Subject: Tailgate lock for our new hatchback

We need a tailgate lock for the basic trim of our next hatchback: one unit that latches the tailgate when it is slammed and opens it with a key from outside. This trim has no electrics in the tailgate. We will take 300,000 a year and can pay about 8 euros each.

It closes on an 8 mm steel striker rod fixed to the body, which can sit 2 mm to either side. Two M6 class 8.8 screws come through the inner panel, 21.5 mm to one side of the striker's centreline and 25 mm to the other, the second 11 mm higher. The closed striker sits 4 mm above the lower screw, and a hard slam needs at least 2 mm more travel. The outer skin is 0.8 mm thick and lies at 55 degrees to the panel. Its 34 mm lock hole is on the striker's centreline, 102 mm above the lower screw and level with the panel's plane.

Inside we can give you 155 mm across the car, 30 mm behind the panel at the striker and 75 mm behind the skin around the lock hole. Please keep the unit under 0.8 kg.

It must meet these points of UN R11: 9 kN in the opening direction, 11 kN across the latch face, 4.5 kN on a first safety position, and no release at 30 g. The seal pushes back with 300 N. Against that the key should need no more than 1.5 N m, and no more than 100 degrees of turn. We want at least 500 different keys; our key supplier will work to your drawing.

Expect rain, road dirt, -40 to 80 C and 20,000 closings. Customers notice noise, so the striker should not hit bare steel in an ordinary closing.

We know you as a pressing, moulding and zinc-casting shop without a fine-blanking press. Please design around that.

## Design

**What the striker and the screws dictate**

The tailgate has to be held in two positions, a safety one at 4.5 kN and a full one at 9 kN. A spring bolt catches in one place, so the safety position would need a second bolt or a second striker. A claw that turns round the rod can carry two teeth for one pawl, and the slam itself closes it. I take the claw.

The two screws stand either side of the striker, 47.8 mm apart. That is where I want the pivots. Solid pivots with separate nuts would mean more pieces and a longer load path, so each pivot is a hollow bush tapped M6. The claw turns on the lower screw's bush and the pawl on the other.

At 9 kN the striker pulls 21.5 mm from the claw's pivot. The pawl's line of force passes 31.2 mm from it, so the pawl takes 9 x 21.5 / 31.2 = 6.2 kN. Adding the two forces as vectors leaves 5.4 kN on the claw's bush.

Could the bushes stand on one plate? The middle of the pawl lies 3.8 mm from the plate's inner face, so 6.2 kN makes 24 N m in an 8.4 mm nose bored to 6 mm, or about 550 MPa. I won't ask that of soft, cold-headed steel. A 2.5 mm back plate therefore carries the far ends, with a spacer rivet as third support. The end of its slot is also the striker's last steel stop.

**Reaching a skin at 55 degrees**

A separate key cylinder in the skin would need its own bracket, a rod, clips and adjustment on the car. At 8 euros I would rather bend one 2 mm S355 base plate by 55 degrees and stake the cylinder to it. The bend lies 55.5 mm above the lower screw and the cylinder's axis 26.3 mm beyond the bend. With the skin 38 mm above that face, the axis meets it where the hole is.

The plate is blanked, formed, pierced and zinc plated. It has 9 mm flanges, relief notches at their ends and beads sunk 1.2 mm. Two beads cross the bend and stiffen it. The slot is 35 mm deep and, as far in as the rod runs, leaves at least 2.4 mm on each side of it.

**Claw and pawl without fine blanking**

Both are 5 mm 42CrMo4. Ordinary blanking leaves a torn edge, so I leave stock on the catch faces and shave them, finish the bores to size, then harden to 50 HRC, coat the claw with zinc flake and blacken the pawl. This suits open outlines with generous roots: R3 at the teeth.

The pawl's working face is an arc of 25 mm radius about its own pivot, so the load does not lift it. The pawl has 0.5 mm of end play between the plate's beads and the bush's shoulder, because a pinch there would stop it dropping in.

TPU moulded over the claw gives a 1 mm skin and a thick pad where the striker lands. The teeth and most of the hook stay bare. Two EPDM tubes stop claw and pawl, and an EPDM buffer meets the striker. One spring design serves both pivots: 1.3 mm wire, 3.75 turns on a 21 mm mean diameter. Wound 70 degrees it gives 206,000 x 1.3^4 / (64 x 21 x 3.75) x 1.22 rad = 143 N mm.

A PA6-GF30 tray holds springs and stops on moulded sleeves and pins and the buffer in a pocket, so none of them needs a fastener. A PP cover clips over the other half of the plate.

**Lock and release**

Wafer tumblers need a spring each. Rotating discs need one light spring for the whole stack, and a single bar locks them. With three codes, at least one disc must have the full 45 degree code, because its lug drives the core. Five discs give 3^5 - 2^5 = 211 keys, which is too few. Six give 665.

The discs are 1.5 mm brass with 0.5 mm stainless spacers between them, so that one does not drag the next. Core and cylinder housing are zinc, cast with end slides, and the housing's 17 mm bore is reamed. The locking bar is a bought ISO 2338 3 x 12 pin, and a DIN 6799 clip holds the cam. A spring shutter under the crimped stainless cap keeps dirt out, and a slot in the housing lets water drain.

The key's first 45 degrees line up the discs, and the next 40 turn the core. The steel cam pushes a lever behind the pawl, and the lever's tab pushes the pawl's tail. Both contacts only push, so slamming does not turn the core. The pawl lifts 15 degrees, which moves its catch 25 x 0.26 = 6.5 mm.

**Putting it together**

1. Load the core with discs, spacers, spring, guide and shutter, and crimp on the cap. Lay in the bar, push the core into its housing, add return spring, cam and clip, and try the key.
2. Set bushes and rivet in the back plate. Drop on the tray, stops, buffer, springs, lever, pawl and claw, greased. Lay on the base plate and flare the noses.
3. Pass the cylinder, cam first, through the plate and stake its three studs. Clip on the cover.
4. Fit the sealing ring on the cylinder's collar. On the car, the skin's edge goes into its waist and the bezel snaps on from outside.

**Against the brief**

- Striker 2 mm off line: met, 2.4 mm.
- Slam travel of 2 mm: met, 2.8 mm to the steel stop.
- Skin hole: met. The ring's 34.6 mm waist is squeezed in the 34 mm hole.
- Room: met. 138 of 155 mm across the housing's pegs, 24.8 of 30 mm behind the panel, 67 of 75 mm behind the skin.
- Mass: met by estimate, 0.72 kg against 0.8.
- 9 kN: to be tested, with little in hand. I estimate the root of the claw's main tooth at about its yield. A rod 2 mm towards the pawl's side puts 9 x 23.5 / 31.2 = 6.8 kN on that tooth instead of 6.2, so the hook must be made thicker at this root before its tools are cut. The claw's bush takes 5.4 kN, and I estimate that it begins to bend at about 7.3.
- 11 kN across the face: to be tested. The M6 screw sees 11,000 / 20.1 = 547 MPa against 640. The claw itself is near its limit and leans on the tray's channel walls and the back plate. How much these can carry, and whether the claw must be thicker, has to be worked out before release.
- 4.5 kN on the safety tooth: to be tested. The pawl takes 3.1 kN, half the full case.
- 30 g: to be tested. I estimate 50 N mm on the pawl against the spring's 143.
- Key torque: to be tested. I estimate 0.7 N m, greased.
- Key turn: met. Release at about 75 degrees, stop at 85.
- 500 keys: met, 665. The key itself isn't drawn yet, and your supplier needs that drawing.
- Rain, dirt, temperature and 20,000 closings: to be tested.
- No bare steel in ordinary closing: missed at the edge. A striker 1 mm or more towards the pawl's side first brushes the bare safety tooth. Before I release its tools, the claw must open a few degrees less, so that the pad meets the rod first, and its hook must be cut back to keep the slot mouth clear. The model still has the wider opening and the longer hook. The shorter hook may cost some grip on the rod at 9 kN and more at 4.5 kN, where only its tip holds a rod 2 mm to that side, so both loads must be tested with the rod there.
- 8 euros at 300,000 a year: not costed. Price and cycle times must be worked out before I order tools. The built-on cylinder, the bushes that double as nuts, the staked and snapped joints and the shared spring serve it.

Two more trade-offs are mine. The claw swings 70 degrees from open to latched, which is long; the deep throat and the clear slot mouth need it. And the return spring brings back only the core, so the user turns the key back through its last 45 degrees by hand.

design.py (build123d, millimetres) builds the pieces and their assembly, and ends with product, the parts list, where each made piece names the folder of its shop programs. Its other words: bodies: what moves as one, the first standing still; joins: how the copies of a body hold; joints: a tree, each at 0 in the pose drawn; after: joints that move first; flexible: thin and springy; stops: copies that meet at the end of a range; followers: pushed along until they touch; springs: their two ends; order: each copy with the way it comes from, and how far; show: about six seconds of the product at work; stands: false if it is held, hung or bolted down; mounted: what a wall, door or bench holds; part_of: the larger machine; yearly: how many are made in a year; spec: the ratings, loads, sizes and flows of such a product. Part 1 of 2:

FILE: design.py
"""Tailgate latch: a rotary claw and pawl under a bent steel plate, released by a disc-tumbler key cylinder.

The key-only version: it has no actuator, cable or switch. Pivots, catch faces and cylinder are greased on assembly."""

from math import atan2, cos, degrees, hypot, radians, sin, tan

from build123d import *


BASE = (Align.CENTER, Align.CENTER, Align.MIN)
DRAFT, WALL = 0.7, 2  # of mouldings and castings

# Base plate. Each face has its own x, y: x = 0 is the slot's middle, y = 0 the bend, z = 0 the outside.
T = 2
BEND, BEND_R = 55, 6
LEFT, RIGHT, FRONT = -52.5, 62.5, -74.5
FLANGE, FLANGE_R, CORNER_R = 9, 4, 12
SLANT = ((RIGHT, -39), (44.5, FRONT))
TOP_LEFT, TOP_RIGHT, TOP_END, TOP_R, TOP_CORNER_R = -55.5, 65.5, 66, 30, 6
NOTCH, NOTCH_DEPTH, SIDE_NOTCH_Y, FRONT_NOTCH_X = 4, 6, -5.2, (-36.5, 32.5)
SLOT = ((6.7, FRONT, 4), (6.4, -60, 30), (7.1, -52, 30), (5.3, -39.5, 5.2))
BEAD_W, BEAD_H, BEAD_SLOPE = 5.8, 1.2, 40
RIB_TOP = 27
RIBS = ((-40.5, ((-40.5, -26.5), (-27.5, -23.4), (-19.5, -24.2)), (7.3, 14)), (44, ((44, -17),), ()))  # x, corners after the bend, their radii
SHORT_BEAD = ((-39.7, -62.8), (-28, -64.5), (-20.5, -63.9))
LANCE_AT, LANCE_ANGLE, LANCE_L, LANCE_W, LANCE_H, LANCE_GAP = (15.5, -28.4), 117, 12, 5, 3.5, 0.1
OPEN_HOLE_AT, OPEN_HOLE_D = (41.3, -55.3), 5.4

# Pivots and rivet
CLAW_AT, PAWL_AT, RIVET_AT = (21.5, -55.5), (-25, -44.5), (50.7, -41.5)
BUSH_NOSE_D, BUSH_SINK_D = 8.4, 10.4
PIVOT_D, PIVOT_PLAY, BUSH_D = 12, 0.2, 15
BUSH_TAIL_D, BUSH_HEAD_D, BUSH_HOLLOW_D = 11, 13, 8
THREAD_D, THREAD_L, CORE_D = 6, 12, 5  # M6, right through, for the tailgate's mounting screws
RIVET_NOSE_D, RIVET_SINK_D = 4.4, 6
RIVET_D, HEAD_H = 7, 1.3
RIVETED = ((CLAW_AT, BUSH_NOSE_D, BUSH_SINK_D), (PAWL_AT, BUSH_NOSE_D, BUSH_SINK_D), (RIVET_AT, RIVET_NOSE_D, RIVET_SINK_D))

# Claw, pawl and lever
JAW_T, SKIN, PAD_AT, PAD_R = 5, 1, (-22.8, -5.7), 4.5
JAW_Z = -T - BEAD_H - 0.1 - JAW_T
END_PLAY = 0.5  # of the pawl, between the plate's beads and the bush's shoulder
SHOULDER_Z = -T - BEAD_H - JAW_T - END_PLAY
STRIKER_D, STRIKER_STOP_Y = 8, -44.5  # the car's striker is an 8 mm rod; a hard slam ends with it on the back plate
OPEN, LATCHED, SLAMMED, PAWL_LIFT = -22, 48, 54, 15  # from the safety catch
CATCH_R, CATCH_ANGLE, CATCH_SPAN, ROOT_R = 25, -54, 4, 3  # the pawl's working face is an arc about its pivot
TOOTH_CROWN, TOOTH_TIP, TOOTH_ROOT, TIP_R = 16, 2.6, 5, 1  # a tooth's flank: its radius, and its reach each way from the middle of the catch
PAWL_TAIL, PAWL_TAIL_L, PAWL_HUB, SEAT_D = 13, 30.5, 11.7, 6
TAB_X, TAB_Y, TAB_H = (-PAWL_TAIL / 2 - 5, -PAWL_TAIL / 2 - 0.05), 25.5, 2.2
LEVER_T, LEVER_HUB, PADDLE_X, PADDLE_Y = 2, 11.2, 16, (34, 44)
PADDLE = ((PADDLE_Y[0], 0, 0), (PADDLE_Y[0], 11, 2), (39.5, 11, 2), (PADDLE_Y[1], 4.5, 2), (PADDLE_Y[1], 0, 0))  # y, reach past the bend, radius

# Torsion springs: wire, mean radius, turns, fixed leg, moving leg, hook
LATCH_SPRING = (1.3, 10.5, 3.75, 12, 11, 8)
RETURN_SPRING = (1.2, 6.3, 4.5, 9, 5.2, 5)
SHUTTER_SPRING = (0.3, 1.25, 9.425, 3, 1.8, 2.4)
CLAW_HOOK, PAWL_HOOK, HOOK_HOLE_D = 31, 240, 2
CAM_HOOK = degrees(atan2(RETURN_SPRING[1], RETURN_SPRING[4]))  # so that the straight leg lies along x

# Housing and cover
RIM_Z, PARTING_Z, FLOOR_Z = -10, -12.6, -19
BACK_T, STACK_PLAY = 2.5, 0.3  # the housing stays this far short of the base plate, and its rubber stops take up the play
BACK_Z, COIL_Z = FLOOR_Z - WALL - BACK_T, FLOOR_Z + LATCH_SPRING[0] / 2
SEAM_Y = 4  # where housing and cover meet, on the cylinder face
NOSE_Y, SIDE_PEG_Y, EDGE_R, INSIDE_R = -91.5, -15.8, 2.5, 0.6
CHANNEL_W, CHANNEL_END = 15, -43.5  # the striker's way through the housing
STOPS_AT, STOP_Z, STOP_L = ((19.65, -36.25), (-36, -31)), -11, 9.5
STOP_D, STOP_BORE, STOP_PIN_D, STOP_PIN_L, PIN_D = 9, 4.4, 5, 7.5, 4
SLEEVES = (*((p, BUSH_D + 0.2, 18, SHOULDER_Z - LEVER_T - 0.1) for p in (CLAW_AT, PAWL_AT)), (RIVET_AT, RIVET_D + 0.5, 11, -T - STACK_PLAY))  # place, bore, outside, top
SPACERS_AT, SPRING_POST_H = ((-46, -55), (34, -27)), 4.8  # a spring's hooked leg passes over the post of its straight one
BUFFER, BUFFER_H = ((5, -48, 1), (5, CHANNEL_END + 1, 1), (6.8, CHANNEL_END + 6, 1)), 8.5  # the latched striker presses it in by 1
COVER_DEPTH, CLIP_ROOT_Z = 29.5, -14
CLIP_W, CLIP_H = 19, 6
BARB, BARB_W, BARB_Z, BARB_LEAD = 0.8, 6, 0.25, 28
POST_AT, POST_D, POST_H = (-26.3, 13), 6.5, 3

# Key cylinder: z = 0 is the plate's outside
CYLINDER_Y = 26.3
FOOT_D, FOOT_H, BODY_D, NECK_D, COLLAR_D, COLLAR_Z = 47.5, 4, 30, 24, 38, 34.5
POCKET_X, POCKET_W, POCKET_H = 31, 11.8, 23
DRAINS = ((5.8, 8.4, 25), (2.8, 23, 29.5))  # width, from, to
BORE_D, BARREL_D, NOSE_D, NOSE_Z = 17, 16.85, 26, 42.3
SPIGOT_D, SPIGOT_Z, PRONG_Z, LUG_W = 21.2, -7, -15.5, 5
CYLINDER_HOLE_D, FINGER_HOLE_AT, FINGER_HOLE_D = 27, (-11, -10), 10  # the finished cylinder goes through the plate with its cam on
STUD_D, STUD_HEAD, STUD_R, STUD_ANGLES = 4, (6, 1.3), 20, (90, 190, 335)
TAIL_D, TAIL_FLATS, CLIP_GROOVE = 10, 7.6, (7, 0.95)  # groove for a DIN 6799 size 7 clip
CAM_Z, CAM_HUB, CAM_TIP, CAM_TIP_R, NOTCH_H, KEY_TURN = PRONG_Z - 0.3 - T, 11.3, (-11.7, -11.5), 2.5, 3.2, 40
TAIL_END, JOURNAL_L = CAM_Z - 3, 3.5
DISC_D, DISC_T, SPACER_T, STACK_Z = 12.8, 1.5, 0.5, 14
DISC_PITCH, TIP_Z, WEB_Z = DISC_T + SPACER_T, STACK_Z - 0.5, STACK_Z - 3  # the key's tip stops just under the discs, on the core's web
STACK_SPRING_D, STACK_WIRE, STACK_SPRING_L = 8.2, 0.5, 3.5
DISC_LUG_W, DISC_TURN, GATE_SLOPE, LUG_PLAY = 2.4, 45, 50, 0.2
CODES, KEY_CODE = {"A": DISC_TURN, "B": DISC_TURN / 2, "C": 0}, "ACBBAC"  # how far the right key turns each disc
BAR_D, BAR_L, BAR_Z, BAR_DROP = 3, 12, STACK_Z + 0.2, 1.2
BAR_Y = (DISC_D + BAR_D) / 2
BAR_SLOT_L = BAR_L + 0.7  # takes the longest pin that ISO 2338 allows
STACK_TOP = STACK_Z + len(KEY_CODE) * DISC_PITCH
GUIDE_Z, GUIDE_T = STACK_TOP + 0.5, 4.5
KEY_W, KEY_T, KEY_NECK_D, KEY_ROOM_D = 6, 2.4, 4.2, 6.8
HEAD_Z, DIMPLE = 40.1, 0.6
HEAD_D, CRIMP_Z, CAP_D, CAP_T = 20.8, 37, 21, 0.4
DENT, DENT_W, DENT_H = 0.6, 2.4, 1.5
FLAP_T, FLAP_Y, FLAP_AXLE, FLAP_OPEN = 1.8, 4.7, 13.6, 90
FLAP_Z = HEAD_Z - DIMPLE - FLAP_T / 2
BEZEL_D, BEZEL_HOLE_D, BEZEL_Z, BEZEL_TOP = 46, 13.6, 40.6, 45.4
FINGERS, FINGER_T, SLIT_W, SNAP_Z, SNAP_DEPTH = 6, 1, 6, 36.2, 0.7
SNAP_SLOPE = tan(radians(10))  # the catch is nearly square: it holds against the seal, and still strips from its mould
WAIST_D, SEAL_TOP, SEAL_SQUEEZE = 34.6, 41, 0.7

FOOT_FRONT = Vector(0, NOSE_Y + EDGE_R, FLOOR_Z - WALL + EDGE_R)
FOOT_REAR = Vector(0, TOP_END - EDGE_R, EDGE_R - COVER_DEPTH).rotate(Axis.X, -BEND)
TILT = degrees(atan2(FOOT_FRONT.Z - FOOT_REAR.Z, FOOT_REAR.Y - FOOT_FRONT.Y))
FOLD = Rot(-BEND, 0, 0)
SEAM = FOLD * Pos(0, SEAM_Y) * Rot(90, 0, 0)
LOWER = Pos(0, 0, EDGE_R - FOOT_FRONT.rotate(Axis.X, TILT).Z) * Rot(TILT, 0, 0)
UPPER = LOWER * FOLD
CYLINDER = UPPER * Pos(0, CYLINDER_Y)


def polar(r, angle):
    return r * cos(radians(angle)), r * sin(radians(angle))


def outline(*corners):
    """A face through corners (x, y) or (x, y, radius)."""
    with BuildSketch() as face:
        with BuildLine():
            FilletPolyline([c[:2] for c in corners], radius=[c[2] if len(c) > 2 else 0 for c in corners], close=True)
        make_face()
    return face.sketch


def mirrored(half):
    """The corners of a right half, then those of the left one."""
    return [*half, *((-x, *rest) for x, *rest in reversed(half))]


def oblong(x0, y0, x1, y1, r=0):
    return outline((x0, y0, r), (x1, y0, r), (x1, y1, r), (x0, y1, r))


def grown(sketch, amount):
    return Sketch([Face(sketch.face().outer_wire().offset_2d(amount, Kind.INTERSECTION))]) if amount else sketch


def drafted(sketch, z0, z1, angle=DRAFT):
    """A prism that has the sketch's size at z0 and narrows toward z1."""
    with BuildPart() as prism:
        extrude(Pos(0, 0, z0) * sketch, amount=z1 - z0, dir=(0, 0, 1))
        draft(prism.faces().sort_by(Axis.Z)[1:-1], Plane((0, 0, z0), z_dir=(0, 0, z1 - z0)), angle)
    return prism.part


def flared(sketch, z0, z1):
    """A prism that has the sketch's size at z0 and widens toward z1."""
    return drafted(sketch, z0, z1, -DRAFT)


def disc(d):
    return Sketch([Face(Wire.make_circle(d / 2))])


def turned(*corners):
    """A solid of revolution about z through corners (r, z) or (r, z, radius)."""
    return Solid.revolve((Plane.XZ * outline(*corners)).face(), 360, Axis.Z)


def fan(width, turn):
    """The room that a lug of this width sweeps as it turns to both sides of +x."""
    apex = -width / 2 / sin(radians(turn / 2))
    return Pos(apex, 0) * outline((0, 0), polar(40, -turn / 2), polar(40, turn / 2))


def sunk_beads(d):
    """Two beads run over the bend; the pawl slides on the left one and on the short one."""
    slope = radians(BEAD_SLOPE)
    floor, z = BEAD_W / 2 + d * tan(slope / 2), -BEAD_H - d
    half = ((floor, z, 1 + d), (floor + 2 / tan(slope), z + 2))
    paths, beads = [Wire([Edge.make_three_point_arc(*SHORT_BEAD)])], []
    for x, tail, radii in RIBS:
        with BuildLine() as rib:
            FilletPolyline((FOLD * Pos(x, RIB_TOP)).position, (x, 0), *tail, radius=[BEND_R, *radii])
        paths.append(rib.wire())
    for path in paths:
        ends = [Plane(path @ k, x_dir=(FOLD if (path @ k).Y > 0 else Pos()).z_axis.direction.cross(path % k), z_dir=path % k) for k in (0, 1)]
        with BuildPart() as bead:
            sweep((ends[0] * outline(*mirrored(half))).face(), path)
            for end, turn in zip(ends, (1, -1)):
                revolve((end * outline((0, z), *half, (0, z + 2))).face(), Axis(end.origin, end.y_dir * turn), 180)
        beads.append(bead.part)
    return beads


def plate_form(d):
    """All that lies under the plate's outside (d = 0) or under its inside (d = T)."""
    far, deep, step = 80, -75, d - T / 2
    end = (FOLD * Pos(0, far, -d)).position
    with BuildPart() as form:
        with BuildSketch(Plane.XY.offset(-d)):
            add(grown(outline((LEFT, 0), (LEFT, FRONT, CORNER_R), (*SLANT[1], CORNER_R), (*SLANT[0], CORNER_R), (RIGHT, 0)), -d))
        extrude(amount=deep + d)
        fillet(form.faces().sort_by(Axis.Z)[-1].edges().sort_by(Axis.Y)[:-1], FLANGE_R - d)
        split(bisect_by=Plane.XZ.offset(-SIDE_NOTCH_Y - step), keep=Keep.TOP)
        with BuildSketch(Plane.XY.offset(-d)):
            add(oblong(FRONT_NOTCH_X[0] + step, FRONT - 10, FRONT_NOTCH_X[1] - step, FRONT + 10))
        extrude(amount=deep + d)
        with BuildSketch(Plane.YZ):
            add(outline((SIDE_NOTCH_Y + step, deep), (end.Y, deep), (end.Y, end.Z), (-d * tan(radians(BEND / 2)), -d, BEND_R - d), (SIDE_NOTCH_Y + step, -d)))
        extrude(amount=far, both=True)
        add(sunk_beads(d), mode=Mode.SUBTRACT)
        fillet(form.edges(Select.NEW), 3 - d)
        # A bridge, sheared along both sides, that stops the claw's horn behind the rubber stop
        with BuildSketch(Pos(*LANCE_AT, -d) * Rot(0, 0, LANCE_ANGLE) * Rot(90, 0, 0)):
            add(outline((-LANCE_L / 2, 0), (0, -LANCE_H, 1 + d), (LANCE_L / 2, 0)))
        extrude(amount=LANCE_W / 2 - d * LANCE_GAP / T, both=True, mode=Mode.SUBTRACT)
    return form.part


def plate_cuts():
    """What is punched out of the slotted face, and out of the cylinder face."""
    with BuildSketch() as lower:
        add(outline(*mirrored(((20, FRONT - 20), (20, FRONT), *SLOT))))
        add(oblong(FRONT_NOTCH_X[0], FRONT - 20, FRONT_NOTCH_X[1], FRONT))
        for edge, top, out in ((LEFT, TOP_LEFT, -1), (RIGHT, TOP_RIGHT, 1)):
            root, y0, y1 = edge - out * NOTCH_DEPTH, SIDE_NOTCH_Y - NOTCH / 2, SIDE_NOTCH_Y + NOTCH / 2
            add(outline((root, y0, 1.9), (root, y1, 1.9), (top + out * 0.1, y1, 2.5), (top + out * 0.1, 0), (top + out * 9, 0), (top + out * 9, y0)))
        with Locations([(x, FRONT - 10) for x in FRONT_NOTCH_X]):
            SlotOverall(2 * (NOTCH_DEPTH + 10), NOTCH, rotation=90)
        with Locations(OPEN_HOLE_AT):
            Circle(OPEN_HOLE_D / 2)
    with BuildSketch() as upper:
        with Locations((0, CYLINDER_Y)):
            Circle(CYLINDER_HOLE_D / 2)
            with Locations(FINGER_HOLE_AT):
                Circle(FINGER_HOLE_D / 2)
            with Locations([polar(STUD_R, a) for a in STUD_ANGLES]):
                Circle(STUD_D / 2 + 0.2)
        with Locations(POST_AT):
            Circle(POST_D / 2 + 0.15)
    return lower.sketch, upper.sketch


def top_outline(front, r=0):
    return outline((TOP_LEFT, front, r), (TOP_RIGHT, front, r), (TOP_RIGHT, TOP_END, TOP_CORNER_R), (TOP_LEFT, TOP_END, TOP_R))


def make_base_plate():
    lower_cuts, upper_cuts = plate_cuts()
    with BuildPart() as blank:
        with BuildSketch(Plane.XY.offset(1)):
            add(oblong(LEFT - 1, FRONT - 1, RIGHT + 1, SIDE_NOTCH_Y))
        extrude(amount=-FLANGE - 1)
        extrude(FOLD * top_outline(-6), amount=9, dir=(0, 1, 0), both=True)  # the rear edge is trimmed along y, so it leans under
    with BuildPart() as plate:
        add(plate_form(0))
        add(plate_form(T), mode=Mode.SUBTRACT)
        add(blank.part, mode=Mode.INTERSECT)
        extrude(lower_cuts, amount=FLANGE + 1, both=True, mode=Mode.SUBTRACT)
        extrude(FOLD * upper_cuts, amount=T + 1, both=True, mode=Mode.SUBTRACT)
        for at, nose, sink in RIVETED:
            with Locations(at):
                CounterSinkHole(nose / 2 + 0.05, sink / 2, T, 90)
    return plate.part


def make_back_plate():
    # Carries the far ends of both pivots, and backs the housing under the claw's hook
    side = CHANNEL_W / 2 + 0.5
    slot = ((-side, -70, 3), (-side, STRIKER_STOP_Y, STRIKER_D / 2 + 0.5), (side, STRIKER_STOP_Y, STRIKER_D / 2 + 0.5), (side, -70, 3))
    with BuildPart() as plate:
        with BuildSketch():
            add(outline((-38, -31, 10), (-38, -57, 10), (-20, -70, 10), *slot, (34, -70, 10), (59.5, -45, 8), (55, -28, 8), (-15, -28, 10)))
            with Locations(CLAW_AT, PAWL_AT):
                Circle(BUSH_TAIL_D / 2 + 0.05, mode=Mode.SUBTRACT)
            with Locations(RIVET_AT):
                Circle(RIVET_NOSE_D / 2 + 0.05, mode=Mode.SUBTRACT)
        extrude(amount=BACK_T)
    return plate.part


def bush_shank():
    """From tail to nose: the shoulders that space both plates, and the one on which claw or pawl lies."""
    body, journal, seat = BUSH_D / 2, (PIVOT_D - PIVOT_PLAY) / 2, SHOULDER_Z
    return [(BUSH_TAIL_D / 2, BACK_Z + BACK_T), (body, BACK_Z + BACK_T, 0.4), (body, seat, 0.3), (journal, seat, 0.2), (journal, -T, 0.4), (BUSH_NOSE_D / 2, -T)]


def make_pivot_bush():
    # A hollow pivot, flared into both plates; a knurl on the nose keeps it from turning with its screw
    flare, hollow, end = (BUSH_SINK_D - BUSH_NOSE_D - 0.1) / 2, BUSH_HOLLOW_D / 2, BACK_Z - HEAD_H
    tail = ((hollow, -THREAD_L - 0.6), (hollow, end, 1.2), (BUSH_HEAD_D / 2, end, 0.8), (BUSH_HEAD_D / 2, BACK_Z), (BUSH_TAIL_D / 2, BACK_Z))
    nose = ((BUSH_NOSE_D / 2, -flare - 0.05), (BUSH_SINK_D / 2 - 0.4, -0.4), (BUSH_SINK_D / 2 - 0.8, 0, 0.3), (3.8, 0, 0.5), (3.4, -1.2))
    with BuildPart() as bush:
        add(turned(*tail, *bush_shank(), *nose, (THREAD_D / 2, -1.6), (THREAD_D / 2, -THREAD_L)))
    return bush.part


def rivet_shank():
    return [(RIVET_NOSE_D / 2, BACK_Z + BACK_T), (RIVET_D / 2, BACK_Z + BACK_T, 0.3), (RIVET_D / 2, -T, 0.3), (RIVET_NOSE_D / 2, -T)]


def make_spacer_rivet():
    # Shouldered against both plates
    nose, head = RIVET_NOSE_D / 2, RIVET_SINK_D / 2
    with BuildPart() as rivet:
        add(turned((0, BACK_Z - HEAD_H), (head, BACK_Z - HEAD_H, 0.6), (head, BACK_Z), (nose, BACK_Z), *rivet_shank(), (nose, nose - head), (head - 0.2, -0.2), (head - 0.4, 0), (0, 0)))
    return rivet.part


def hook_reach(spring):
    return hypot(spring[1], spring[4])


def spring_turn(spring, hook_angle):
    """Turns a spring about its axis so that its hook lies at this angle."""
    return Rot(0, 0, hook_angle + 360 * spring[2] + degrees(atan2(spring[4], spring[1])))


def hook_hole(spring, hook_angle, way, d=HOOK_HOLE_D):
    """The middle of the hole in which a hook bears, on its counter-clockwise (1) or clockwise (-1) side."""
    return polar(hook_reach(spring), hook_angle - way * degrees((d - spring[0]) / 2 / hook_reach(spring)))


def spring_path(wire, radius, turns, fixed, moving, hook):
    pitch = 1.1 * wire
    with BuildLine() as path:
        coil = Helix(pitch, pitch * turns, radius, lefthand=True)
        Line((radius, fixed), (radius, 0))
        corner = coil @ 1 + polar(moving, -360 * turns - 90)
        FilletPolyline(coil @ 1, corner, corner + (0, 0, hook), radius=1.5 * wire)
    return path.wire()


def make_spring(sizes):
    """A left-hand torsion spring with a straight leg and a hooked one; its load winds it up."""
    with BuildPart() as spring:
        for edge in spring_path(*sizes).edges():
            with BuildSketch(Plane(edge @ 0, z_dir=edge % 0 if edge.geom_type != GeomType.BSPLINE else (0, -1, 0))):
                Circle(sizes[0] / 2)
            sweep(path=edge, is_frenet=True, clean=False)
    return spring.part


def make_latch_spring():
    return make_spring(LATCH_SPRING)


def make_return_spring():
    return make_spring(RETURN_SPRING)


def make_shutter_spring():
    return make_spring(SHUTTER_SPRING)


def tooth(turn):
    """Tip, crown and root of the tooth that lies flat on the pawl's catch when the claw has turned so far."""
    middle = Rot(0, 0, turn) * Pos(Vector(PAWL_AT) - CLAW_AT) * Rot(0, 0, CATCH_ANGLE) * Pos(CATCH_R - 0.05, 0)
    slope = 0.05
    flank = ((-TOOTH_TIP, TIP_R), (0, TOOTH_CROWN), (TOOTH_ROOT, ROOT_R))
    return [(*tuple((middle * Pos(slope * (slope * TOOTH_CROWN / 2 - abs(y)), y)).position)[:2], r) for y, r in flank]


def claw_outline():
    """Drawn half latched: the pawl holds the upper jaw's safety tooth; the hook with the main tooth points to -y."""
    hook = ((-17.3, -19.2, 5.2), (-22.9, -19.7, 2.5), (-24.8, -21.4, 2), (-23.2, -26.4, 4), *tooth(LATCHED), (-3, -29.3, 3.5), (-1.6, -21.8, 2))
    back = ((4, -20.5, 5), (9, -13, 10), (13.4, -3.6, 3), (24.8, 3.4, 8), (17.3, 18.3, 7), (5.5, 12.4, 4), (-4, 13.2, 10), (-13, 4.3, 4))
    jaw = ((-28, 4.3, 1.5), (-29, 8.5, 1.2), (-33, 8.5, 1.5), (-34.4, -2, 20), *tooth(0), (-21.3, -9, 5))
    throat = ((-14, -3.9, 5.1), (-7.9, -12.4, 5.1))  # it lets the latched striker lie anywhere across the slot
    with BuildSketch() as claw:
        add(outline(*hook, *back, *jaw, *throat))
        Circle(PIVOT_D / 2, mode=Mode.SUBTRACT)
        with Locations(hook_hole(LATCH_SPRING, CLAW_HOOK, 1)):
            Circle(SEAT_D / 2, mode=Mode.SUBTRACT)
    return claw.sketch


def make_claw():
    with BuildPart() as claw:
        extrude(claw_outline(), amount=JAW_T)
    return claw.part

def jacket_outline():
    """One skin round the claw's edge, with a thick pad where the striker lands; hook, teeth and horn stay bare."""
    with BuildSketch() as jacket:
        add(grown(claw_outline(), SKIN))
        with Locations(PAD_AT):
            Circle(PAD_R)
        add(outline((-40, -40), (-40, -17), (-23, -17), (-23, -21.6), (-4, -20.4), (2, -23.5), (2, -40)), mode=Mode.SUBTRACT)
        add(outline((-40, 12), (-27, 12), (-27, 5), (-28.5, 3), (-28.5, -5), (-27, -12), (-40, -16)), mode=Mode.SUBTRACT)
    return jacket.sketch

def make_claw_jacket():
    with BuildPart() as jacket:
        with BuildSketch(Plane.XY.offset(-SKIN)):
            add(jacket_outline())
            Circle(BUSH_D / 2 + 0.5, mode=Mode.SUBTRACT)
            with Locations(hook_hole(LATCH_SPRING, CLAW_HOOK, 1)):
                Circle(HOOK_HOLE_D / 2, mode=Mode.SUBTRACT)
        extrude(amount=JAW_T + 2 * SKIN)
        add(make_claw(), mode=Mode.SUBTRACT)
    return jacket.part


def pawl_outline():
    # Hook to -y, with a ramp for the claw to push it aside; tail and heel balance it and the lever in a crash
    catch = [(*polar(CATCH_R / cos(radians(angle - side * CATCH_SPAN / 2)), CATCH_ANGLE + angle), r) for angle, side, r in ((6.8, 1, TIP_R), (0, 1, CATCH_R), (-16, -1, ROOT_R))]
    tail = mirrored(((PAWL_TAIL / 2, 11, 2), (PAWL_TAIL / 2, PAWL_TAIL_L, 1.5)))
    with BuildSketch() as pawl:
        add(outline((PAWL_HUB, 4, 10), *tail, (-PAWL_HUB, 4.5, 8), (-19, 0, 3), (-18, -8, 3), (-9, -12), (-6.5, -23, 12), (3, -31.5, 15), (15, -34, 4), (17.6, -25, 15), *catch, (9.6, -12, 20), (PAWL_HUB, -4, 15)))
        Circle(PIVOT_D / 2, mode=Mode.SUBTRACT)
        with Locations(hook_hole(LATCH_SPRING, PAWL_HOOK, 1, SEAT_D)):
            Circle(SEAT_D / 2, mode=Mode.SUBTRACT)
        fillet(pawl.vertices(Select.LAST), 1.5)
    return pawl.sketch


def make_pawl():
    with BuildPart() as pawl:
        extrude(pawl_outline(), amount=JAW_T)
    return pawl.part


def lever_outline():
    """The lever's flat arm, up to where its paddle and its tab are bent."""
    root, (y0, y1), (x0, x1) = PADDLE_X - LEVER_T, PADDLE_Y, TAB_X
    with BuildSketch() as arm:
        add(outline((6, 0), (6, 20, 4), (root - 2, 28, 3), (root - 2, y0, 1), (root, y0), (root, y1), (4, y1, 4), (1, 35, 10), (x1 + 3, TAB_Y + 3.5, 4),
                    (x1 + 3, TAB_Y - LEVER_T, 1), (x1, TAB_Y - LEVER_T, 1), (x1, TAB_Y), (x0, TAB_Y), (x0, TAB_Y - 6, 3), (-6, TAB_Y - 7, 2), (-6, 0)))
        Circle(LEVER_HUB)
        fillet(arm.vertices().filter_by_position(Axis.Y, 1, LEVER_HUB), 4)
        Circle(BUSH_D / 2 + 0.1, mode=Mode.SUBTRACT)
    return arm.sketch


def make_release_lever():
    # Lies behind the pawl. The cam pushes its paddle, and its tab pushes the pawl's tail
    root, t = PADDLE_X - LEVER_T, LEVER_T
    with BuildPart() as lever:
        extrude(lever_outline(), amount=t)
        revolve((Plane.YZ.offset(root) * oblong(PADDLE_Y[0], 0, PADDLE_Y[1], t)).face(), Axis((root, 0, -t), (0, 1, 0)), 90)
        with BuildSketch(Plane.YZ.offset(PADDLE_X)):
            add(outline(*((y, -t - reach, r) for y, reach, r in PADDLE)))
        extrude(amount=t)
        revolve((Plane.XZ.offset(-TAB_Y) * oblong(TAB_X[0], 0, TAB_X[1], t)).face(), Axis((0, TAB_Y, 2 * t), (1, 0, 0)), 90)
        with BuildSketch(Plane.XY.offset(2 * t)):
            add(oblong(TAB_X[0], TAB_Y + t, TAB_X[1], TAB_Y + 2 * t))
        extrude(amount=TAB_H)
    return lever.part


def tray(plan, bottom, parting, rim):
    """A tray's outside, drafted both ways from the parting, and the room in it."""
    with BuildPart() as outside:
        add([drafted(plan, parting, rim), drafted(plan, parting, bottom)])
        fillet(outside.faces().sort_by(Axis.Z)[0].edges(), EDGE_R)
    with BuildPart() as room:
        add(flared(grown(plan, -WALL), bottom + WALL, rim + 1))
        fillet(room.faces().sort_by(Axis.Z)[0].edges(), INSIDE_R)
    return outside.part, room.part


def roots(part, z):
    """The edges along which pins and sleeves stand on a tray's floor."""
    floor = max((f for f in part.faces() if abs(f.center().Z - z) < 0.01), key=lambda f: f.area)
    return floor.inner_wires().edges()


def housing_tray():
    right = ((14.5, NOSE_Y, 3.5), (21, NOSE_Y, 3.5), (33, -77.3, 3), (47, -77.3, CORNER_R), (64.8, -42, CORNER_R), (RIGHT, -28, 10), (RIGHT, -22, 3), (TOP_RIGHT, -19, 3.5), (TOP_RIGHT, 8, 4))
    left = ((TOP_LEFT, 8, 4), (TOP_LEFT, -28, 6), (LEFT, -33, 6), (LEFT, FRONT, CORNER_R), (-17, FRONT - 1, 3))
    side = CHANNEL_W / 2
    channel = ((-13, -85, 3), (-side, -85, 3), (-side, CHANNEL_END, 2), (side, CHANNEL_END, 2), (side, -82.5, 3.5))
    return tray(outline(*right, *left, *channel), FLOOR_Z - WALL, PARTING_Z, RIM_Z)


def spring_post(at, hook_angle):
    """Where the post stands on which a latch spring's straight leg bears."""
    wire, radius, _, fixed, *_ = LATCH_SPRING
    return Pos(at) * spring_turn(LATCH_SPRING, hook_angle) * Pos(radius + (wire + PIN_D) / 2, fixed - 2.5)


def buffer_pocket():
    return flared(outline(*mirrored(BUFFER)), FLOOR_Z, RIM_Z + 1)


def pedestal_hollow():
    return flared(disc(STOP_D - 2 * WALL - 0.5), STOP_Z - WALL, FLOOR_Z - WALL)


def make_housing():
    # A tray with a nose and two pegs
    outside, room = housing_tray()
    with BuildPart() as housing:
        add(outside)
        with Locations(Pos(TOP_RIGHT - 1, SIDE_PEG_Y, PARTING_Z) * Rot(0, 90, 0)):
            add(turned((0, 0), (2.5, 0), (2.5, 6, 1), (0.7, 6.2), (0.7, 7.6, 0.4), (0, 7.7)))
        finger = outline((LEFT + 1, -57), (-56.5, -57.3, 1), (-65.5, -65.5, 0.6), (-63.7, -66.4, 0.3), (-62.8, -69, 0.8), (-58.4, -65.3, 1), (LEFT + 1, -65.3))
        extrude(Pos(0, 0, PARTING_Z) * finger, amount=1.3, both=True)
        add(room, mode=Mode.SUBTRACT)
        add(drafted(oblong(-9, CHANNEL_END + 0.2, 9, CHANNEL_END + 8, 2), FLOOR_Z, RIM_Z))
        add(buffer_pocket(), mode=Mode.SUBTRACT)
        for at, bore, across, top in SLEEVES:
            with Locations(at):
                add(drafted(disc(across), FLOOR_Z, top))
                add(flared(disc(bore), FLOOR_Z - WALL, top), mode=Mode.SUBTRACT)
        with Locations(*STOPS_AT):
            add([drafted(disc(STOP_D), FLOOR_Z, STOP_Z), drafted(disc(STOP_PIN_D), STOP_Z, STOP_Z + STOP_PIN_L)])
            add(pedestal_hollow(), mode=Mode.SUBTRACT)
        with Locations(*SPACERS_AT):
            add(drafted(disc(PIN_D), FLOOR_Z, -T - STACK_PLAY))
        with Locations(spring_post(CLAW_AT, CLAW_HOOK), spring_post(PAWL_AT, PAWL_HOOK)):
            add(drafted(disc(PIN_D), FLOOR_Z, FLOOR_Z + SPRING_POST_H))
        fillet(roots(housing, FLOOR_Z), INSIDE_R)
        split(bisect_by=Plane(SEAM))
    return housing.part


def make_rubber_stop():
    # Stretched over a pin on a pedestal of the housing; the base plate squeezes its end
    with BuildPart() as stop:
        with BuildSketch():
            Circle(STOP_D / 2)
            Circle(STOP_BORE / 2, mode=Mode.SUBTRACT)
        extrude(amount=STOP_L)
    return stop.part


def make_striker_buffer():
    """Pressed into a dovetail at the slot's end."""
    with BuildPart() as buffer:
        extrude(grown(outline(*mirrored(BUFFER)), 0.3), amount=BUFFER_H)
    return buffer.part


def cover_tray():
    return tray(top_outline(-8, 4), -COVER_DEPTH, CLIP_ROOT_Z, -T)


def plate_corner(angle, out=0):
    """A place on the plate's round corner; x points outward."""
    return Pos(TOP_LEFT + TOP_R, TOP_END - TOP_R) * Rot(0, 0, angle) * Pos(TOP_R + out, 0)


def clip_places():
    return [Pos(TOP_LEFT, 20.5) * Rot(0, 0, 180), plate_corner(121), Pos(15.5, TOP_END) * Rot(0, 0, 90), Pos(TOP_RIGHT, 41)]


def barb_window():
    """The way by which the mould reaches the underside of a barb."""
    return flared(oblong(-4.5, -BARB_W / 2 - 0.2, 0.6, BARB_W / 2 + 0.2), BARB_Z, -COVER_DEPTH - 1)


def post_hollow():
    return Pos(POST_AT) * flared(disc(POST_D - 1), -T - WALL, -COVER_DEPTH)


def make_cover():
    # Four clips, four lugs and a post hold it on the plate
    outside, room = cover_tray()
    with BuildPart() as clip:
        add(drafted(oblong(0.2, -CLIP_W / 2, 2.7, CLIP_W / 2), CLIP_ROOT_Z, CLIP_H))
        extrude(Plane.XZ * outline((-BARB, BARB_Z), (1, BARB_Z), (1, CLIP_H), (-BARB, CLIP_H)), amount=BARB_W / 2, both=True)
        split(bisect_by=Plane((-BARB, 0, BARB_Z + 0.7), z_dir=Vector(1, 0, 0).rotate(Axis.Y, BARB_LEAD)))
    curved = outline(*((*tuple(plate_corner(a, out).position)[:2], r) for a, out, r in ((179, -2, 0), (153, -2, 0), (153, 2.4, 0.8), (166, 3.2, 25), (179, 2.4, 0.8))))
    lugs = [curved, oblong(TOP_LEFT - 3, SEAM_Y + 0.4, TOP_LEFT + 1.5, 8.5, 0.8), *(oblong(TOP_RIGHT - 1.5, y, TOP_RIGHT + 2.4, y + 6, 0.8) for y in (9, 53))]
    with BuildPart() as cover:
        add([outside, *(drafted(lug, CLIP_ROOT_Z, 0.5) for lug in lugs)])
        extrude(Pos(0, 0, -T) * grown(top_outline(-8, 4), 0.2), amount=2 * T, mode=Mode.SUBTRACT)
        split(bisect_by=Plane.XZ.offset(-SEAM_Y - 0.2), keep=Keep.BOTTOM)
        with Locations(clip_places()):
            add(flared(oblong(-6, -CLIP_W / 2 - 1.5, 3, CLIP_W / 2 + 1.5), CLIP_ROOT_Z + WALL, 0), mode=Mode.SUBTRACT)
            add(drafted(oblong(-5, -CLIP_W / 2, 2, CLIP_W / 2), CLIP_ROOT_Z, CLIP_ROOT_Z + WALL))
            add(clip.part)
            add(barb_window(), mode=Mode.SUBTRACT)
        add(room, mode=Mode.SUBTRACT)
        with Locations(POST_AT):
            add(flared(disc(POST_D + 2.6), -T, WALL - COVER_DEPTH))
            add(turned((0, -T), (POST_D / 2, -T), (POST_D / 2 - 0.15, POST_H, 0.8), (0, POST_H)))
            add(flared(oblong(-1.8, -0.7, 1.8, 0.7, 0.6), -T - WALL, POST_H), mode=Mode.SUBTRACT)
        fillet(roots(cover, WALL - COVER_DEPTH), INSIDE_R)
        add(post_hollow(), mode=Mode.SUBTRACT)
    return cover.part


def cylinder_hollows(stock=0):
    """What the die's two end slides form: the bore from both ends; the bar's groove; a hollow round the bore, and the side pocket."""
    waist, mouth, apex = BORE_D / 2 - stock, BORE_D / 2 - stock / 3, BAR_Y + BAR_D / 2 * 2**0.5 + 0.2
    with BuildPart() as front:
        add(turned((0, TIP_Z), (waist, TIP_Z), (mouth, COLLAR_Z), (CAP_D / 2 + 0.7, COLLAR_Z, 0.4), (CAP_D / 2 + 0.85, NOSE_Z), (0, NOSE_Z)))
        add(flared(outline(*mirrored(((4, apex - 4), (0.5, apex - 0.5)))), TIP_Z, COLLAR_Z))
    with BuildPart() as rear:
        add(turned((SPIGOT_D / 2, 0), (BODY_D / 2 - 1.7, 0), (BODY_D / 2 - 2, STACK_Z, 0.9), (SPIGOT_D / 2 + 0.3, STACK_Z, 0.9)))
        add(drafted(oblong(-5.2, -BODY_D, 5.2, 0), STACK_Z, DRAINS[0][1] - WALL, 2), mode=Mode.SUBTRACT)
        add(turned((0, SPIGOT_Z), (mouth, SPIGOT_Z), (waist, TIP_Z), (0, TIP_Z)))
        add(flared(oblong(BODY_D / 2 + 0.3, 2.2 - POCKET_W / 2, POCKET_X - 3, POCKET_W / 2 - 2.2, 2), POCKET_H - 2.5, 0))
    return front.part, rear.part


def make_cylinder_housing(staked=True, stock=0):
    foot, body, neck, nose = FOOT_D / 2, BODY_D / 2, NECK_D / 2, NOSE_D / 2
    with BuildPart() as housing:
        add(turned((0, SPIGOT_Z), (SPIGOT_D / 2 - 0.15, SPIGOT_Z), (SPIGOT_D / 2, 0), (foot, 0), (foot, FOOT_H, 0.5), (body, FOOT_H + 0.4, 7.5), (body, 18.5, 0.6), (neck, 24.5, 0.6),
                   (neck, COLLAR_Z - 2.6, 2), (COLLAR_D / 2, COLLAR_Z - 1.7, 0.4), (COLLAR_D / 2, COLLAR_Z - 0.2, 0.4), (nose - SNAP_DEPTH, COLLAR_Z + 0.1, 0.4),
                   (nose - SNAP_DEPTH, SNAP_Z), (nose, SNAP_Z + SNAP_DEPTH * SNAP_SLOPE), (nose, NOSE_Z - 2.3), (nose - SNAP_DEPTH, NOSE_Z), (0, NOSE_Z)))
        for width, z0, z1 in DRAINS:
            extrude(Plane.XZ.offset(BORE_D / 2 - 2) * oblong(-width / 2, z0, width / 2, z1, 0.5), amount=foot, dir=(0, -1, 0), taper=-2, mode=Mode.SUBTRACT)
        # Flats on both sides of the front rib
        for side in (1, -1):
            with BuildSketch(Plane.YZ.offset(side * 2.3)):
                add(outline((-foot - 1, FOOT_H), (0.4 - body, FOOT_H + 0.3, 0.5), (0.4 - body, 11), (-body - 1, 14), (-foot - 1, 14)))
            extrude(amount=side * foot, mode=Mode.SUBTRACT)
        with BuildPart():  # the side pocket, drafted both ways from the parting
            w, rise = POCKET_W / 2, 0.15
            extrude(outline((neck - 2, -w), (POCKET_X, -w, 2), (POCKET_X + rise, 0), (POCKET_X, 2, 2), (POCKET_X - 4, w, 2), (neck - 2, w)), amount=POCKET_H + 1)
            extrude(Plane.YZ * outline((w + 1, POCKET_H + 2), (w + 1, POCKET_H - rise), (0, POCKET_H), (-w - 1, POCKET_H - rise), (-w - 1, POCKET_H + 2)), amount=POCKET_X + 1, both=True, mode=Mode.SUBTRACT)
        fillet([e for e in housing.edges(Select.NEW) if FOOT_H + 0.2 < e.center().Z < POCKET_H - 0.2], 1.5)
        # A prong holds the return spring's straight leg and backs the cam; the lug on its end limits the cam's turn
        prong = (disc(SPIGOT_D - 0.4) - disc(BORE_D + 0.2)) & oblong(-7.2, RETURN_SPRING[1] + RETURN_SPRING[0] / 2, 7.2, foot)
        add(drafted(prong, SPIGOT_Z, PRONG_Z - T))
        with Locations([(side * (LUG_W + foot) / 2, 0, PRONG_Z - T) for side in (1, -1)]):
            Box(foot, FOOT_D, T, align=BASE, mode=Mode.SUBTRACT)
        with Locations([polar(STUD_R, a) for a in STUD_ANGLES]):
            head_d, head_h = STUD_HEAD
            if staked:
                add(turned((0, 0), (STUD_D / 2, 0), (STUD_D / 2, -T), (head_d / 2, -T), (head_d / 2, -T - head_h, 0.8), (0, -T - head_h)))
            else:
                add(drafted(disc(STUD_D), 0, -T - head_h * (head_d / STUD_D) ** 2))
        for hollow in cylinder_hollows(stock):
            add(hollow, mode=Mode.SUBTRACT)
    return housing.part


def window(d, play=0):
    """The core's front window, in which the discs' lugs travel."""
    return Rot(0, 0, -90) * fan(DISC_LUG_W - 2 * play, DISC_TURN) & disc(d)


def core_hollow():
    """What the die's end slide forms: disc room, window, the stop for the key's tip, and the seats of the shutter and its spring."""
    wire, radius, *_ = SHUTTER_SPRING
    with BuildPart() as hollow:
        add(flared(disc(DISC_D + 0.2), STACK_Z, HEAD_Z))
        add(flared(window(BORE_D + 0.1), STACK_Z, HEAD_Z))
        add(flared(disc(KEY_ROOM_D), TIP_Z, STACK_Z))
        with BuildSketch(Plane.YZ):
            add(outline(*((FLAP_Y + y, *z) for y, *z in mirrored(((FLAP_T / 2 + 0.1, FLAP_Z - FLAP_T / 2 - 0.1, FLAP_T / 2), (FLAP_T / 2 + 0.15, HEAD_Z))))))
        extrude(amount=FLAP_AXLE / 2 + 0.1, both=True)
        add(flared(oblong(0, 2, 5.3, FLAP_Y + radius + wire / 2), FLAP_Z - 3.4, HEAD_Z))
    return hollow.part


def dents(d, out):
    """Where the cap is dented into the core's head, so that its keyway stays in line: their inside (d = 0) or outside (d = CAP_T)."""
    dent = oblong(CAP_D / 2 - DENT + d, d - DENT_W / 2, CAP_D / 2 + out, DENT_W / 2 - d)
    return [Rot(0, 0, a) * Pos(0, 0, CRIMP_Z) * Solid.extrude(dent.face(), (0, 0, DENT_H - d)) for a in (90, -90)]


def make_core():
    # The barrel holds the discs, and a second journal bears close to the cam
    barrel, tail, groove, groove_z = BARREL_D / 2, TAIL_D / 2, CLIP_GROOVE[0] / 2, CAM_Z - CLIP_GROOVE[1]
    with BuildPart() as core:
        add(turned((0, WEB_Z), (1.5, WEB_Z, 1), (2.1, TAIL_END), (tail - 0.5, TAIL_END), (tail, TAIL_END + 0.5), (tail, groove_z), (groove, groove_z), (groove, CAM_Z), (tail, CAM_Z),
                   (tail, SPIGOT_Z, 0.5), (barrel, SPIGOT_Z + 0.2, 0.5), (barrel, SPIGOT_Z + JOURNAL_L, 0.3), (tail, SPIGOT_Z + JOURNAL_L + 0.2, 1), (tail, WEB_Z - 0.2, 1), (barrel, WEB_Z, 0.5),
                   (barrel, COLLAR_Z), (HEAD_D / 2 - 0.7, COLLAR_Z), (HEAD_D / 2 - 0.7, CRIMP_Z), (HEAD_D / 2, CRIMP_Z, 0.3), (HEAD_D / 2, HEAD_Z, 1), (0, HEAD_Z)))
        with Locations((0, TAIL_FLATS / 2 + 1, TAIL_END), (0, -TAIL_FLATS / 2 - 1, TAIL_END)):
            Box(TAIL_D, 2, CAM_Z + T + 0.2 - TAIL_END, align=BASE, mode=Mode.SUBTRACT)
        add(core_hollow(), mode=Mode.SUBTRACT)
        with Locations((0, barrel, BAR_Z - 0.2)):
            Box(BAR_D + 0.2, 5, BAR_SLOT_L, align=BASE, mode=Mode.SUBTRACT)
        add(dents(0, 1), mode=Mode.SUBTRACT)
    return core.part


def gate():
    """The notch that takes the locking bar, at +y. Its mouth reaches 14 degrees each way, well short of a step of the code."""
    apex = BAR_Y - BAR_DROP - BAR_D / 2 / cos(radians(GATE_SLOPE)) - 0.05
    x, y = polar(5, GATE_SLOPE)
    return outline((0, apex, BAR_D / 2 - 0.1), (x, apex + y), (-x, apex + y))


def make_disc(code):
    """At rest, its lug lies on the window's edge and its gate stands off the bar by the angle of its code."""
    with BuildPart() as tumbler:
        with BuildSketch():
            add(Rot(0, 0, -90 - DISC_TURN / 2) * oblong(0, -DISC_LUG_W / 2, BARREL_D / 2 - 0.2, DISC_LUG_W / 2, 0.8))
            Circle(DISC_D / 2)
            add(Rot(0, 0, -CODES[code]) * gate(), mode=Mode.SUBTRACT)
            RectangleRounded(KEY_W, KEY_T, 0.8, mode=Mode.SUBTRACT)
        extrude(amount=DISC_T)
    return tumbler.part


def keyed_outline():
    """A ring with a wide lug that slides in the core's window."""
    return disc(DISC_D) + window(BARREL_D - 0.2, LUG_PLAY) - disc(KEY_ROOM_D)


def make_disc_spacer():
    # Keeps one disc from dragging the next
    with BuildPart() as spacer:
        extrude(keyed_outline() - gate(), amount=SPACER_T)
    return spacer.part


def make_stack_spring():
    # Presses discs and spacers down on the core's floor, so that the discs stay where the key left them
    with BuildPart() as spring:
        extrude(disc(STACK_SPRING_D) - disc(STACK_SPRING_D - 2 * STACK_WIRE), amount=STACK_SPRING_L)
    return spring.part


def make_key_guide():
    # Seats the stack spring; its horseshoe wall reaches the cap and leaves room for the shutter
    with BuildPart() as guide:
        add(drafted(keyed_outline(), GUIDE_T, 0))
        add(flared(disc(STACK_SPRING_D + 0.4), STACK_TOP + STACK_SPRING_L - GUIDE_Z, 0), mode=Mode.SUBTRACT)
        add(drafted((disc(DISC_D) - disc(DISC_D - 2 * WALL)) & oblong(-10, -10, 10, 1.5), GUIDE_T, HEAD_Z - GUIDE_Z))
    return guide.part

def make_shutter():
    # A flap behind the keyway
    with BuildPart() as flap:
        with BuildSketch():
            add(outline(*mirrored(((KEY_W / 2 + 0.5, -FLAP_Y - 2.5, 2), (KEY_W / 2 + 0.5, 2.4 - FLAP_Y, 1.5), (1.1, 2.4 - FLAP_Y), (1.1, 0)))))
        extrude(amount=FLAP_T / 2, both=True)
        Cylinder(FLAP_T / 2, FLAP_AXLE, rotation=(0, 90, 0))
    return flap.part


def keyway():
    return disc(KEY_NECK_D) + oblong(-KEY_W / 2, -KEY_T / 2, KEY_W / 2, KEY_T / 2, 0.8)

def cap_face(d):
    """The cap's inside (d = 0) or outside (d = CAP_T), from its axis to its skirt."""
    shift = d * tan(atan2(DIMPLE, 1) / 2)
    return [(0, HEAD_Z - DIMPLE + d), (2.3 - shift, HEAD_Z - DIMPLE + d, 1 - d), (3.3 - shift, HEAD_Z + d, 0.6 + d), (CAP_D / 2 + d, HEAD_Z + d, 1 + d)]


def make_keyway_cap(crimped=True):
    r, lip = CAP_D / 2, 0.75
    if crimped:
        rim = ((r + CAP_T, CRIMP_Z - CAP_T, 0.3 + CAP_T), (r - lip, CRIMP_Z - CAP_T), (r - lip, CRIMP_Z), (r, CRIMP_Z, 0.3))
    else:
        rim = ((r + CAP_T, CRIMP_Z - lip - 0.15), (r, CRIMP_Z - lip - 0.15))
    with BuildPart() as cap:
        add(turned(*cap_face(CAP_T), *rim, *reversed(cap_face(0))))
        extrude(keyway(), amount=HEAD_Z + 1, mode=Mode.SUBTRACT)
        if crimped:
            add(dents(0, CAP_T / 2))
            add(dents(CAP_T, 1), mode=Mode.SUBTRACT)
    return cap.part


def make_cam():
    # Its finger pushes the lever's paddle, and its notch rides on the housing's lug
    (x, y), hub, r = CAM_TIP, CAM_HUB, CAM_TIP_R
    with BuildPart() as cam:
        with BuildSketch() as plan:
            Circle(hub)
            add(outline((x + r, y - r, r - 0.05), (x + r, y + 2.8, 1), (0, 0), (-10.5, -2), (x - r, y + 2, 5), (x - r, y - r, r - 0.05)))
            add(Rot(0, 0, 90 - KEY_TURN / 2) * fan(LUG_W, KEY_TURN) - disc(2 * (hub - NOTCH_H)), mode=Mode.SUBTRACT)
            fillet([v for v in plan.vertices() if min(abs(hypot(v.X, v.Y) - rim) for rim in (hub, hub - NOTCH_H)) < 0.01 and abs(v.Y) > 1], 0.6)
            add(disc(TAIL_D + 0.1) & oblong(-TAIL_D, -TAIL_FLATS / 2 - 0.05, TAIL_D, TAIL_FLATS / 2 + 0.05), mode=Mode.SUBTRACT)
            with Locations(hook_hole(RETURN_SPRING, -CAM_HOOK, -1)):
                Circle(HOOK_HOLE_D / 2, mode=Mode.SUBTRACT)
        extrude(amount=T)
    return cam.part


def make_retaining_clip():
    """DIN 6799 size 7"""
    with BuildPart() as clip:
        with BuildSketch():
            Circle(7)
            Circle(CLIP_GROOVE[0] / 2, mode=Mode.SUBTRACT)
            add(oblong(0, -2.9, 8, 2.9), mode=Mode.SUBTRACT)
        extrude(amount=0.9)
    return clip.part


def make_locking_bar():
    """ISO 2338 3 x 12"""
    with BuildPart() as bar:
        Cylinder(BAR_D / 2, BAR_L, align=BASE)
        chamfer(bar.edges().filter_by(GeomType.CIRCLE), 0.3)
    return bar.part


def make_bezel():
    """A dished ring; the fingers of its slit skirt snap into the groove of the cylinder's nose."""
    rim, hole, skirt = BEZEL_D / 2, BEZEL_HOLE_D / 2, NOSE_D / 2 + 0.05
    face = ((hole, BEZEL_Z + 0.2), (hole, BEZEL_Z + 0.9), (12, BEZEL_TOP, 9), (19.5, BEZEL_TOP, 9), (rim + 0.2, BEZEL_Z + 0.9, 0.8), (rim - 0.3, BEZEL_Z), (rim - 1.8, BEZEL_Z))
    roof, ledge, tip, bead = BEZEL_TOP - WALL, NOSE_Z + 0.3, COLLAR_Z + 0.4, SNAP_DEPTH - 0.05
    catch = SNAP_Z + 0.1 * SNAP_SLOPE
    finger = ((skirt + FINGER_T + 0.1, roof, 0.5), (skirt + FINGER_T, tip), (skirt, tip), (skirt - bead, catch - 0.4), (skirt - bead, catch), (skirt, catch + bead * SNAP_SLOPE))
    with BuildPart() as bezel:
        add(turned(*face, (18.6, roof, 1), *finger, (skirt, ledge, 0.3), (11, ledge, 1), (hole + 1.8, BEZEL_Z + 0.2)))
        with PolarLocations(skirt, FINGERS):
            add(flared(oblong(-1.5, -SLIT_W / 2, 1.5, SLIT_W / 2), ledge - 0.3, COLLAR_Z), mode=Mode.SUBTRACT)
    return bezel.part


def make_sealing_ring():
    """The edge of the hole in the tailgate's skin lies in its waist. The bezel bends its lip, which holds it on the collar."""
    inner, outer, waist, tip = NOSE_D / 2 + 1.75, COLLAR_D / 2 - 0.6, WAIST_D / 2, BEZEL_TOP - WALL + SEAL_SQUEEZE
    lip = ((inner + 2, SEAL_TOP, 0.3), (waist + 0.6, tip - 0.6), (waist - 0.3, tip), (inner, SEAL_TOP))
    with BuildPart() as ring:
        add(turned((inner, COLLAR_Z), (outer, COLLAR_Z - 0.2), (outer, COLLAR_Z + 1.2, 0.5), (waist, COLLAR_Z + 2.5, 0.5), (waist, SEAL_TOP - 2.2, 0.5), (outer, SEAL_TOP - 1, 0.5), (outer, SEAL_TOP), *lip))
    return ring.part


def at(frame, *xyz):
    return list((frame * Pos(*xyz)).position)


def way(frame, *xyz):
    return list((frame * Pos(*xyz)).position - frame.position)


CLAW = LOWER * Pos(*CLAW_AT, JAW_Z)
PAWL = LOWER * Pos(*PAWL_AT, JAW_Z)
SHUTTER = CYLINDER * Pos(0, FLAP_Y, FLAP_Z)
CLAW_SPRING = LOWER * Pos(*CLAW_AT, COIL_Z) * spring_turn(LATCH_SPRING, CLAW_HOOK)
PAWL_SPRING = LOWER * Pos(*PAWL_AT, COIL_Z) * spring_turn(LATCH_SPRING, PAWL_HOOK)
RETURN_PLACE = Pos(0, 0, SPIGOT_Z - 0.85) * Rot(180, 0, 0) * spring_turn(RETURN_SPRING, CAM_HOOK)
SHUTTER_PLACE = SHUTTER * Pos(4.85, 0, 0) * Rot(0, -90, 0) * Rot(0, 0, 90)
DISC_PLACES = {code: [CYLINDER * Pos(0, 0, STACK_Z + k * DISC_PITCH) for k, c in enumerate(KEY_CODE) if c == code] for code in CODES}

if __name__ == "__main__":
    bush, spring, stop, spacer = make_pivot_bush(), make_latch_spring(), make_rubber_stop(), make_disc_spacer()
    discs = {code: make_disc(code) for code in CODES}
    assembly = Compound(children=[
        LOWER * make_base_plate(),  # Base plate-1
        LOWER * make_housing(),  # Housing-1
        LOWER * Pos(0, 0, BACK_Z) * make_back_plate(),  # Back plate-1
        *[LOWER * Pos(p) * bush for p in (CLAW_AT, PAWL_AT)],  # Pivot bush
        LOWER * Pos(RIVET_AT) * make_spacer_rivet(),  # Spacer rivet-1
        CLAW * make_claw(),  # Claw-1
        CLAW * make_claw_jacket(),  # Claw jacket-1
        PAWL * make_pawl(),  # Pawl-1
        PAWL * Pos(0, 0, -LEVER_T - 0.1) * make_release_lever(),  # Release lever-1
        *[place * spring for place in (CLAW_SPRING, PAWL_SPRING)],  # Latch spring
        *[LOWER * Pos(*p, STOP_Z) * stop for p in STOPS_AT],  # Rubber stop
        LOWER * Pos(0, 0, FLOOR_Z) * make_striker_buffer(),  # Striker buffer-1
        UPPER * make_cover(),  # Cover-1
        CYLINDER * make_cylinder_housing(),  # Cylinder housing-1
        CYLINDER * make_core(),  # Core-1
        *[place * discs["A"] for place in DISC_PLACES["A"]],  # Disc A
        *[place * discs["B"] for place in DISC_PLACES["B"]],  # Disc B
        *[place * discs["C"] for place in DISC_PLACES["C"]],  # Disc C
        *[CYLINDER * Pos(0, 0, STACK_Z + k * DISC_PITCH + DISC_T) * spacer for k in range(len(KEY_CODE))],  # Disc spacer
        CYLINDER * Pos(0, BAR_Y, BAR_Z) * make_locking_bar(),  # Locking bar-1
        CYLINDER * Pos(0, 0, STACK_TOP) * make_stack_spring(),  # Stack spring-1
        CYLINDER * Pos(0, 0, GUIDE_Z) * make_key_guide(),  # Key guide-1
        SHUTTER * make_shutter(),  # Shutter-1
        SHUTTER_PLACE * make_shutter_spring(),  # Shutter spring-1
        CYLINDER * make_keyway_cap(),  # Keyway cap-1
        CYLINDER * RETURN_PLACE * make_return_spring(),  # Return spring-1
        CYLINDER * Pos(0, 0, CAM_Z) * make_cam(),  # Cam-1
        CYLINDER * Pos(0, 0, CAM_Z - 0.92) * Rot(0, 0, 180) * make_retaining_clip(),  # Retaining clip-1
        CYLINDER * make_sealing_ring(),  # Sealing ring-1
        CYLINDER * make_bezel(),  # Bezel-1
    ])


def made(name, material, finish, **more):
    return {name: {"folder": name.lower().replace(" ", "_"), "material": material, "finish": finish, **more}}


def hinge(name, on, frame, axis, end, start=0, **more):
    return {"name": name, "type": "hinge", "on": on, "moves": name, "at": at(frame, 0, 0, 0), "axis": way(frame, *axis), "range": [start, end], **more}


def spring_between(copy, sizes, place, fixed, moving):
    path = spring_path(*sizes)
    return {"copy": copy, "from": [fixed, at(place, *(path @ 0))], "to": [moving, at(place, *(path @ 1))]}


def put(copies, frame, *direction, travel=60):
    return {"put": copies.split(", "), "from": way(frame, *direction), "travel": travel}


UP, DOWN = (0, 0, 1), (0, 0, -1)
DISCS = [f"Disc {code}-{KEY_CODE[:k + 1].count(code)}" for k, code in enumerate(KEY_CODE)]
SPACERS = [f"Disc spacer-{k + 1}" for k in range(len(KEY_CODE))]
PINS = ["Pivot bush-1", "Pivot bush-2", "Spacer rivet-1"]
KEYED = {f"discs {code}": angle for code, angle in CODES.items()}

product = {
    "name": "Tailgate latch with key cylinder",
    "yearly": 300000,
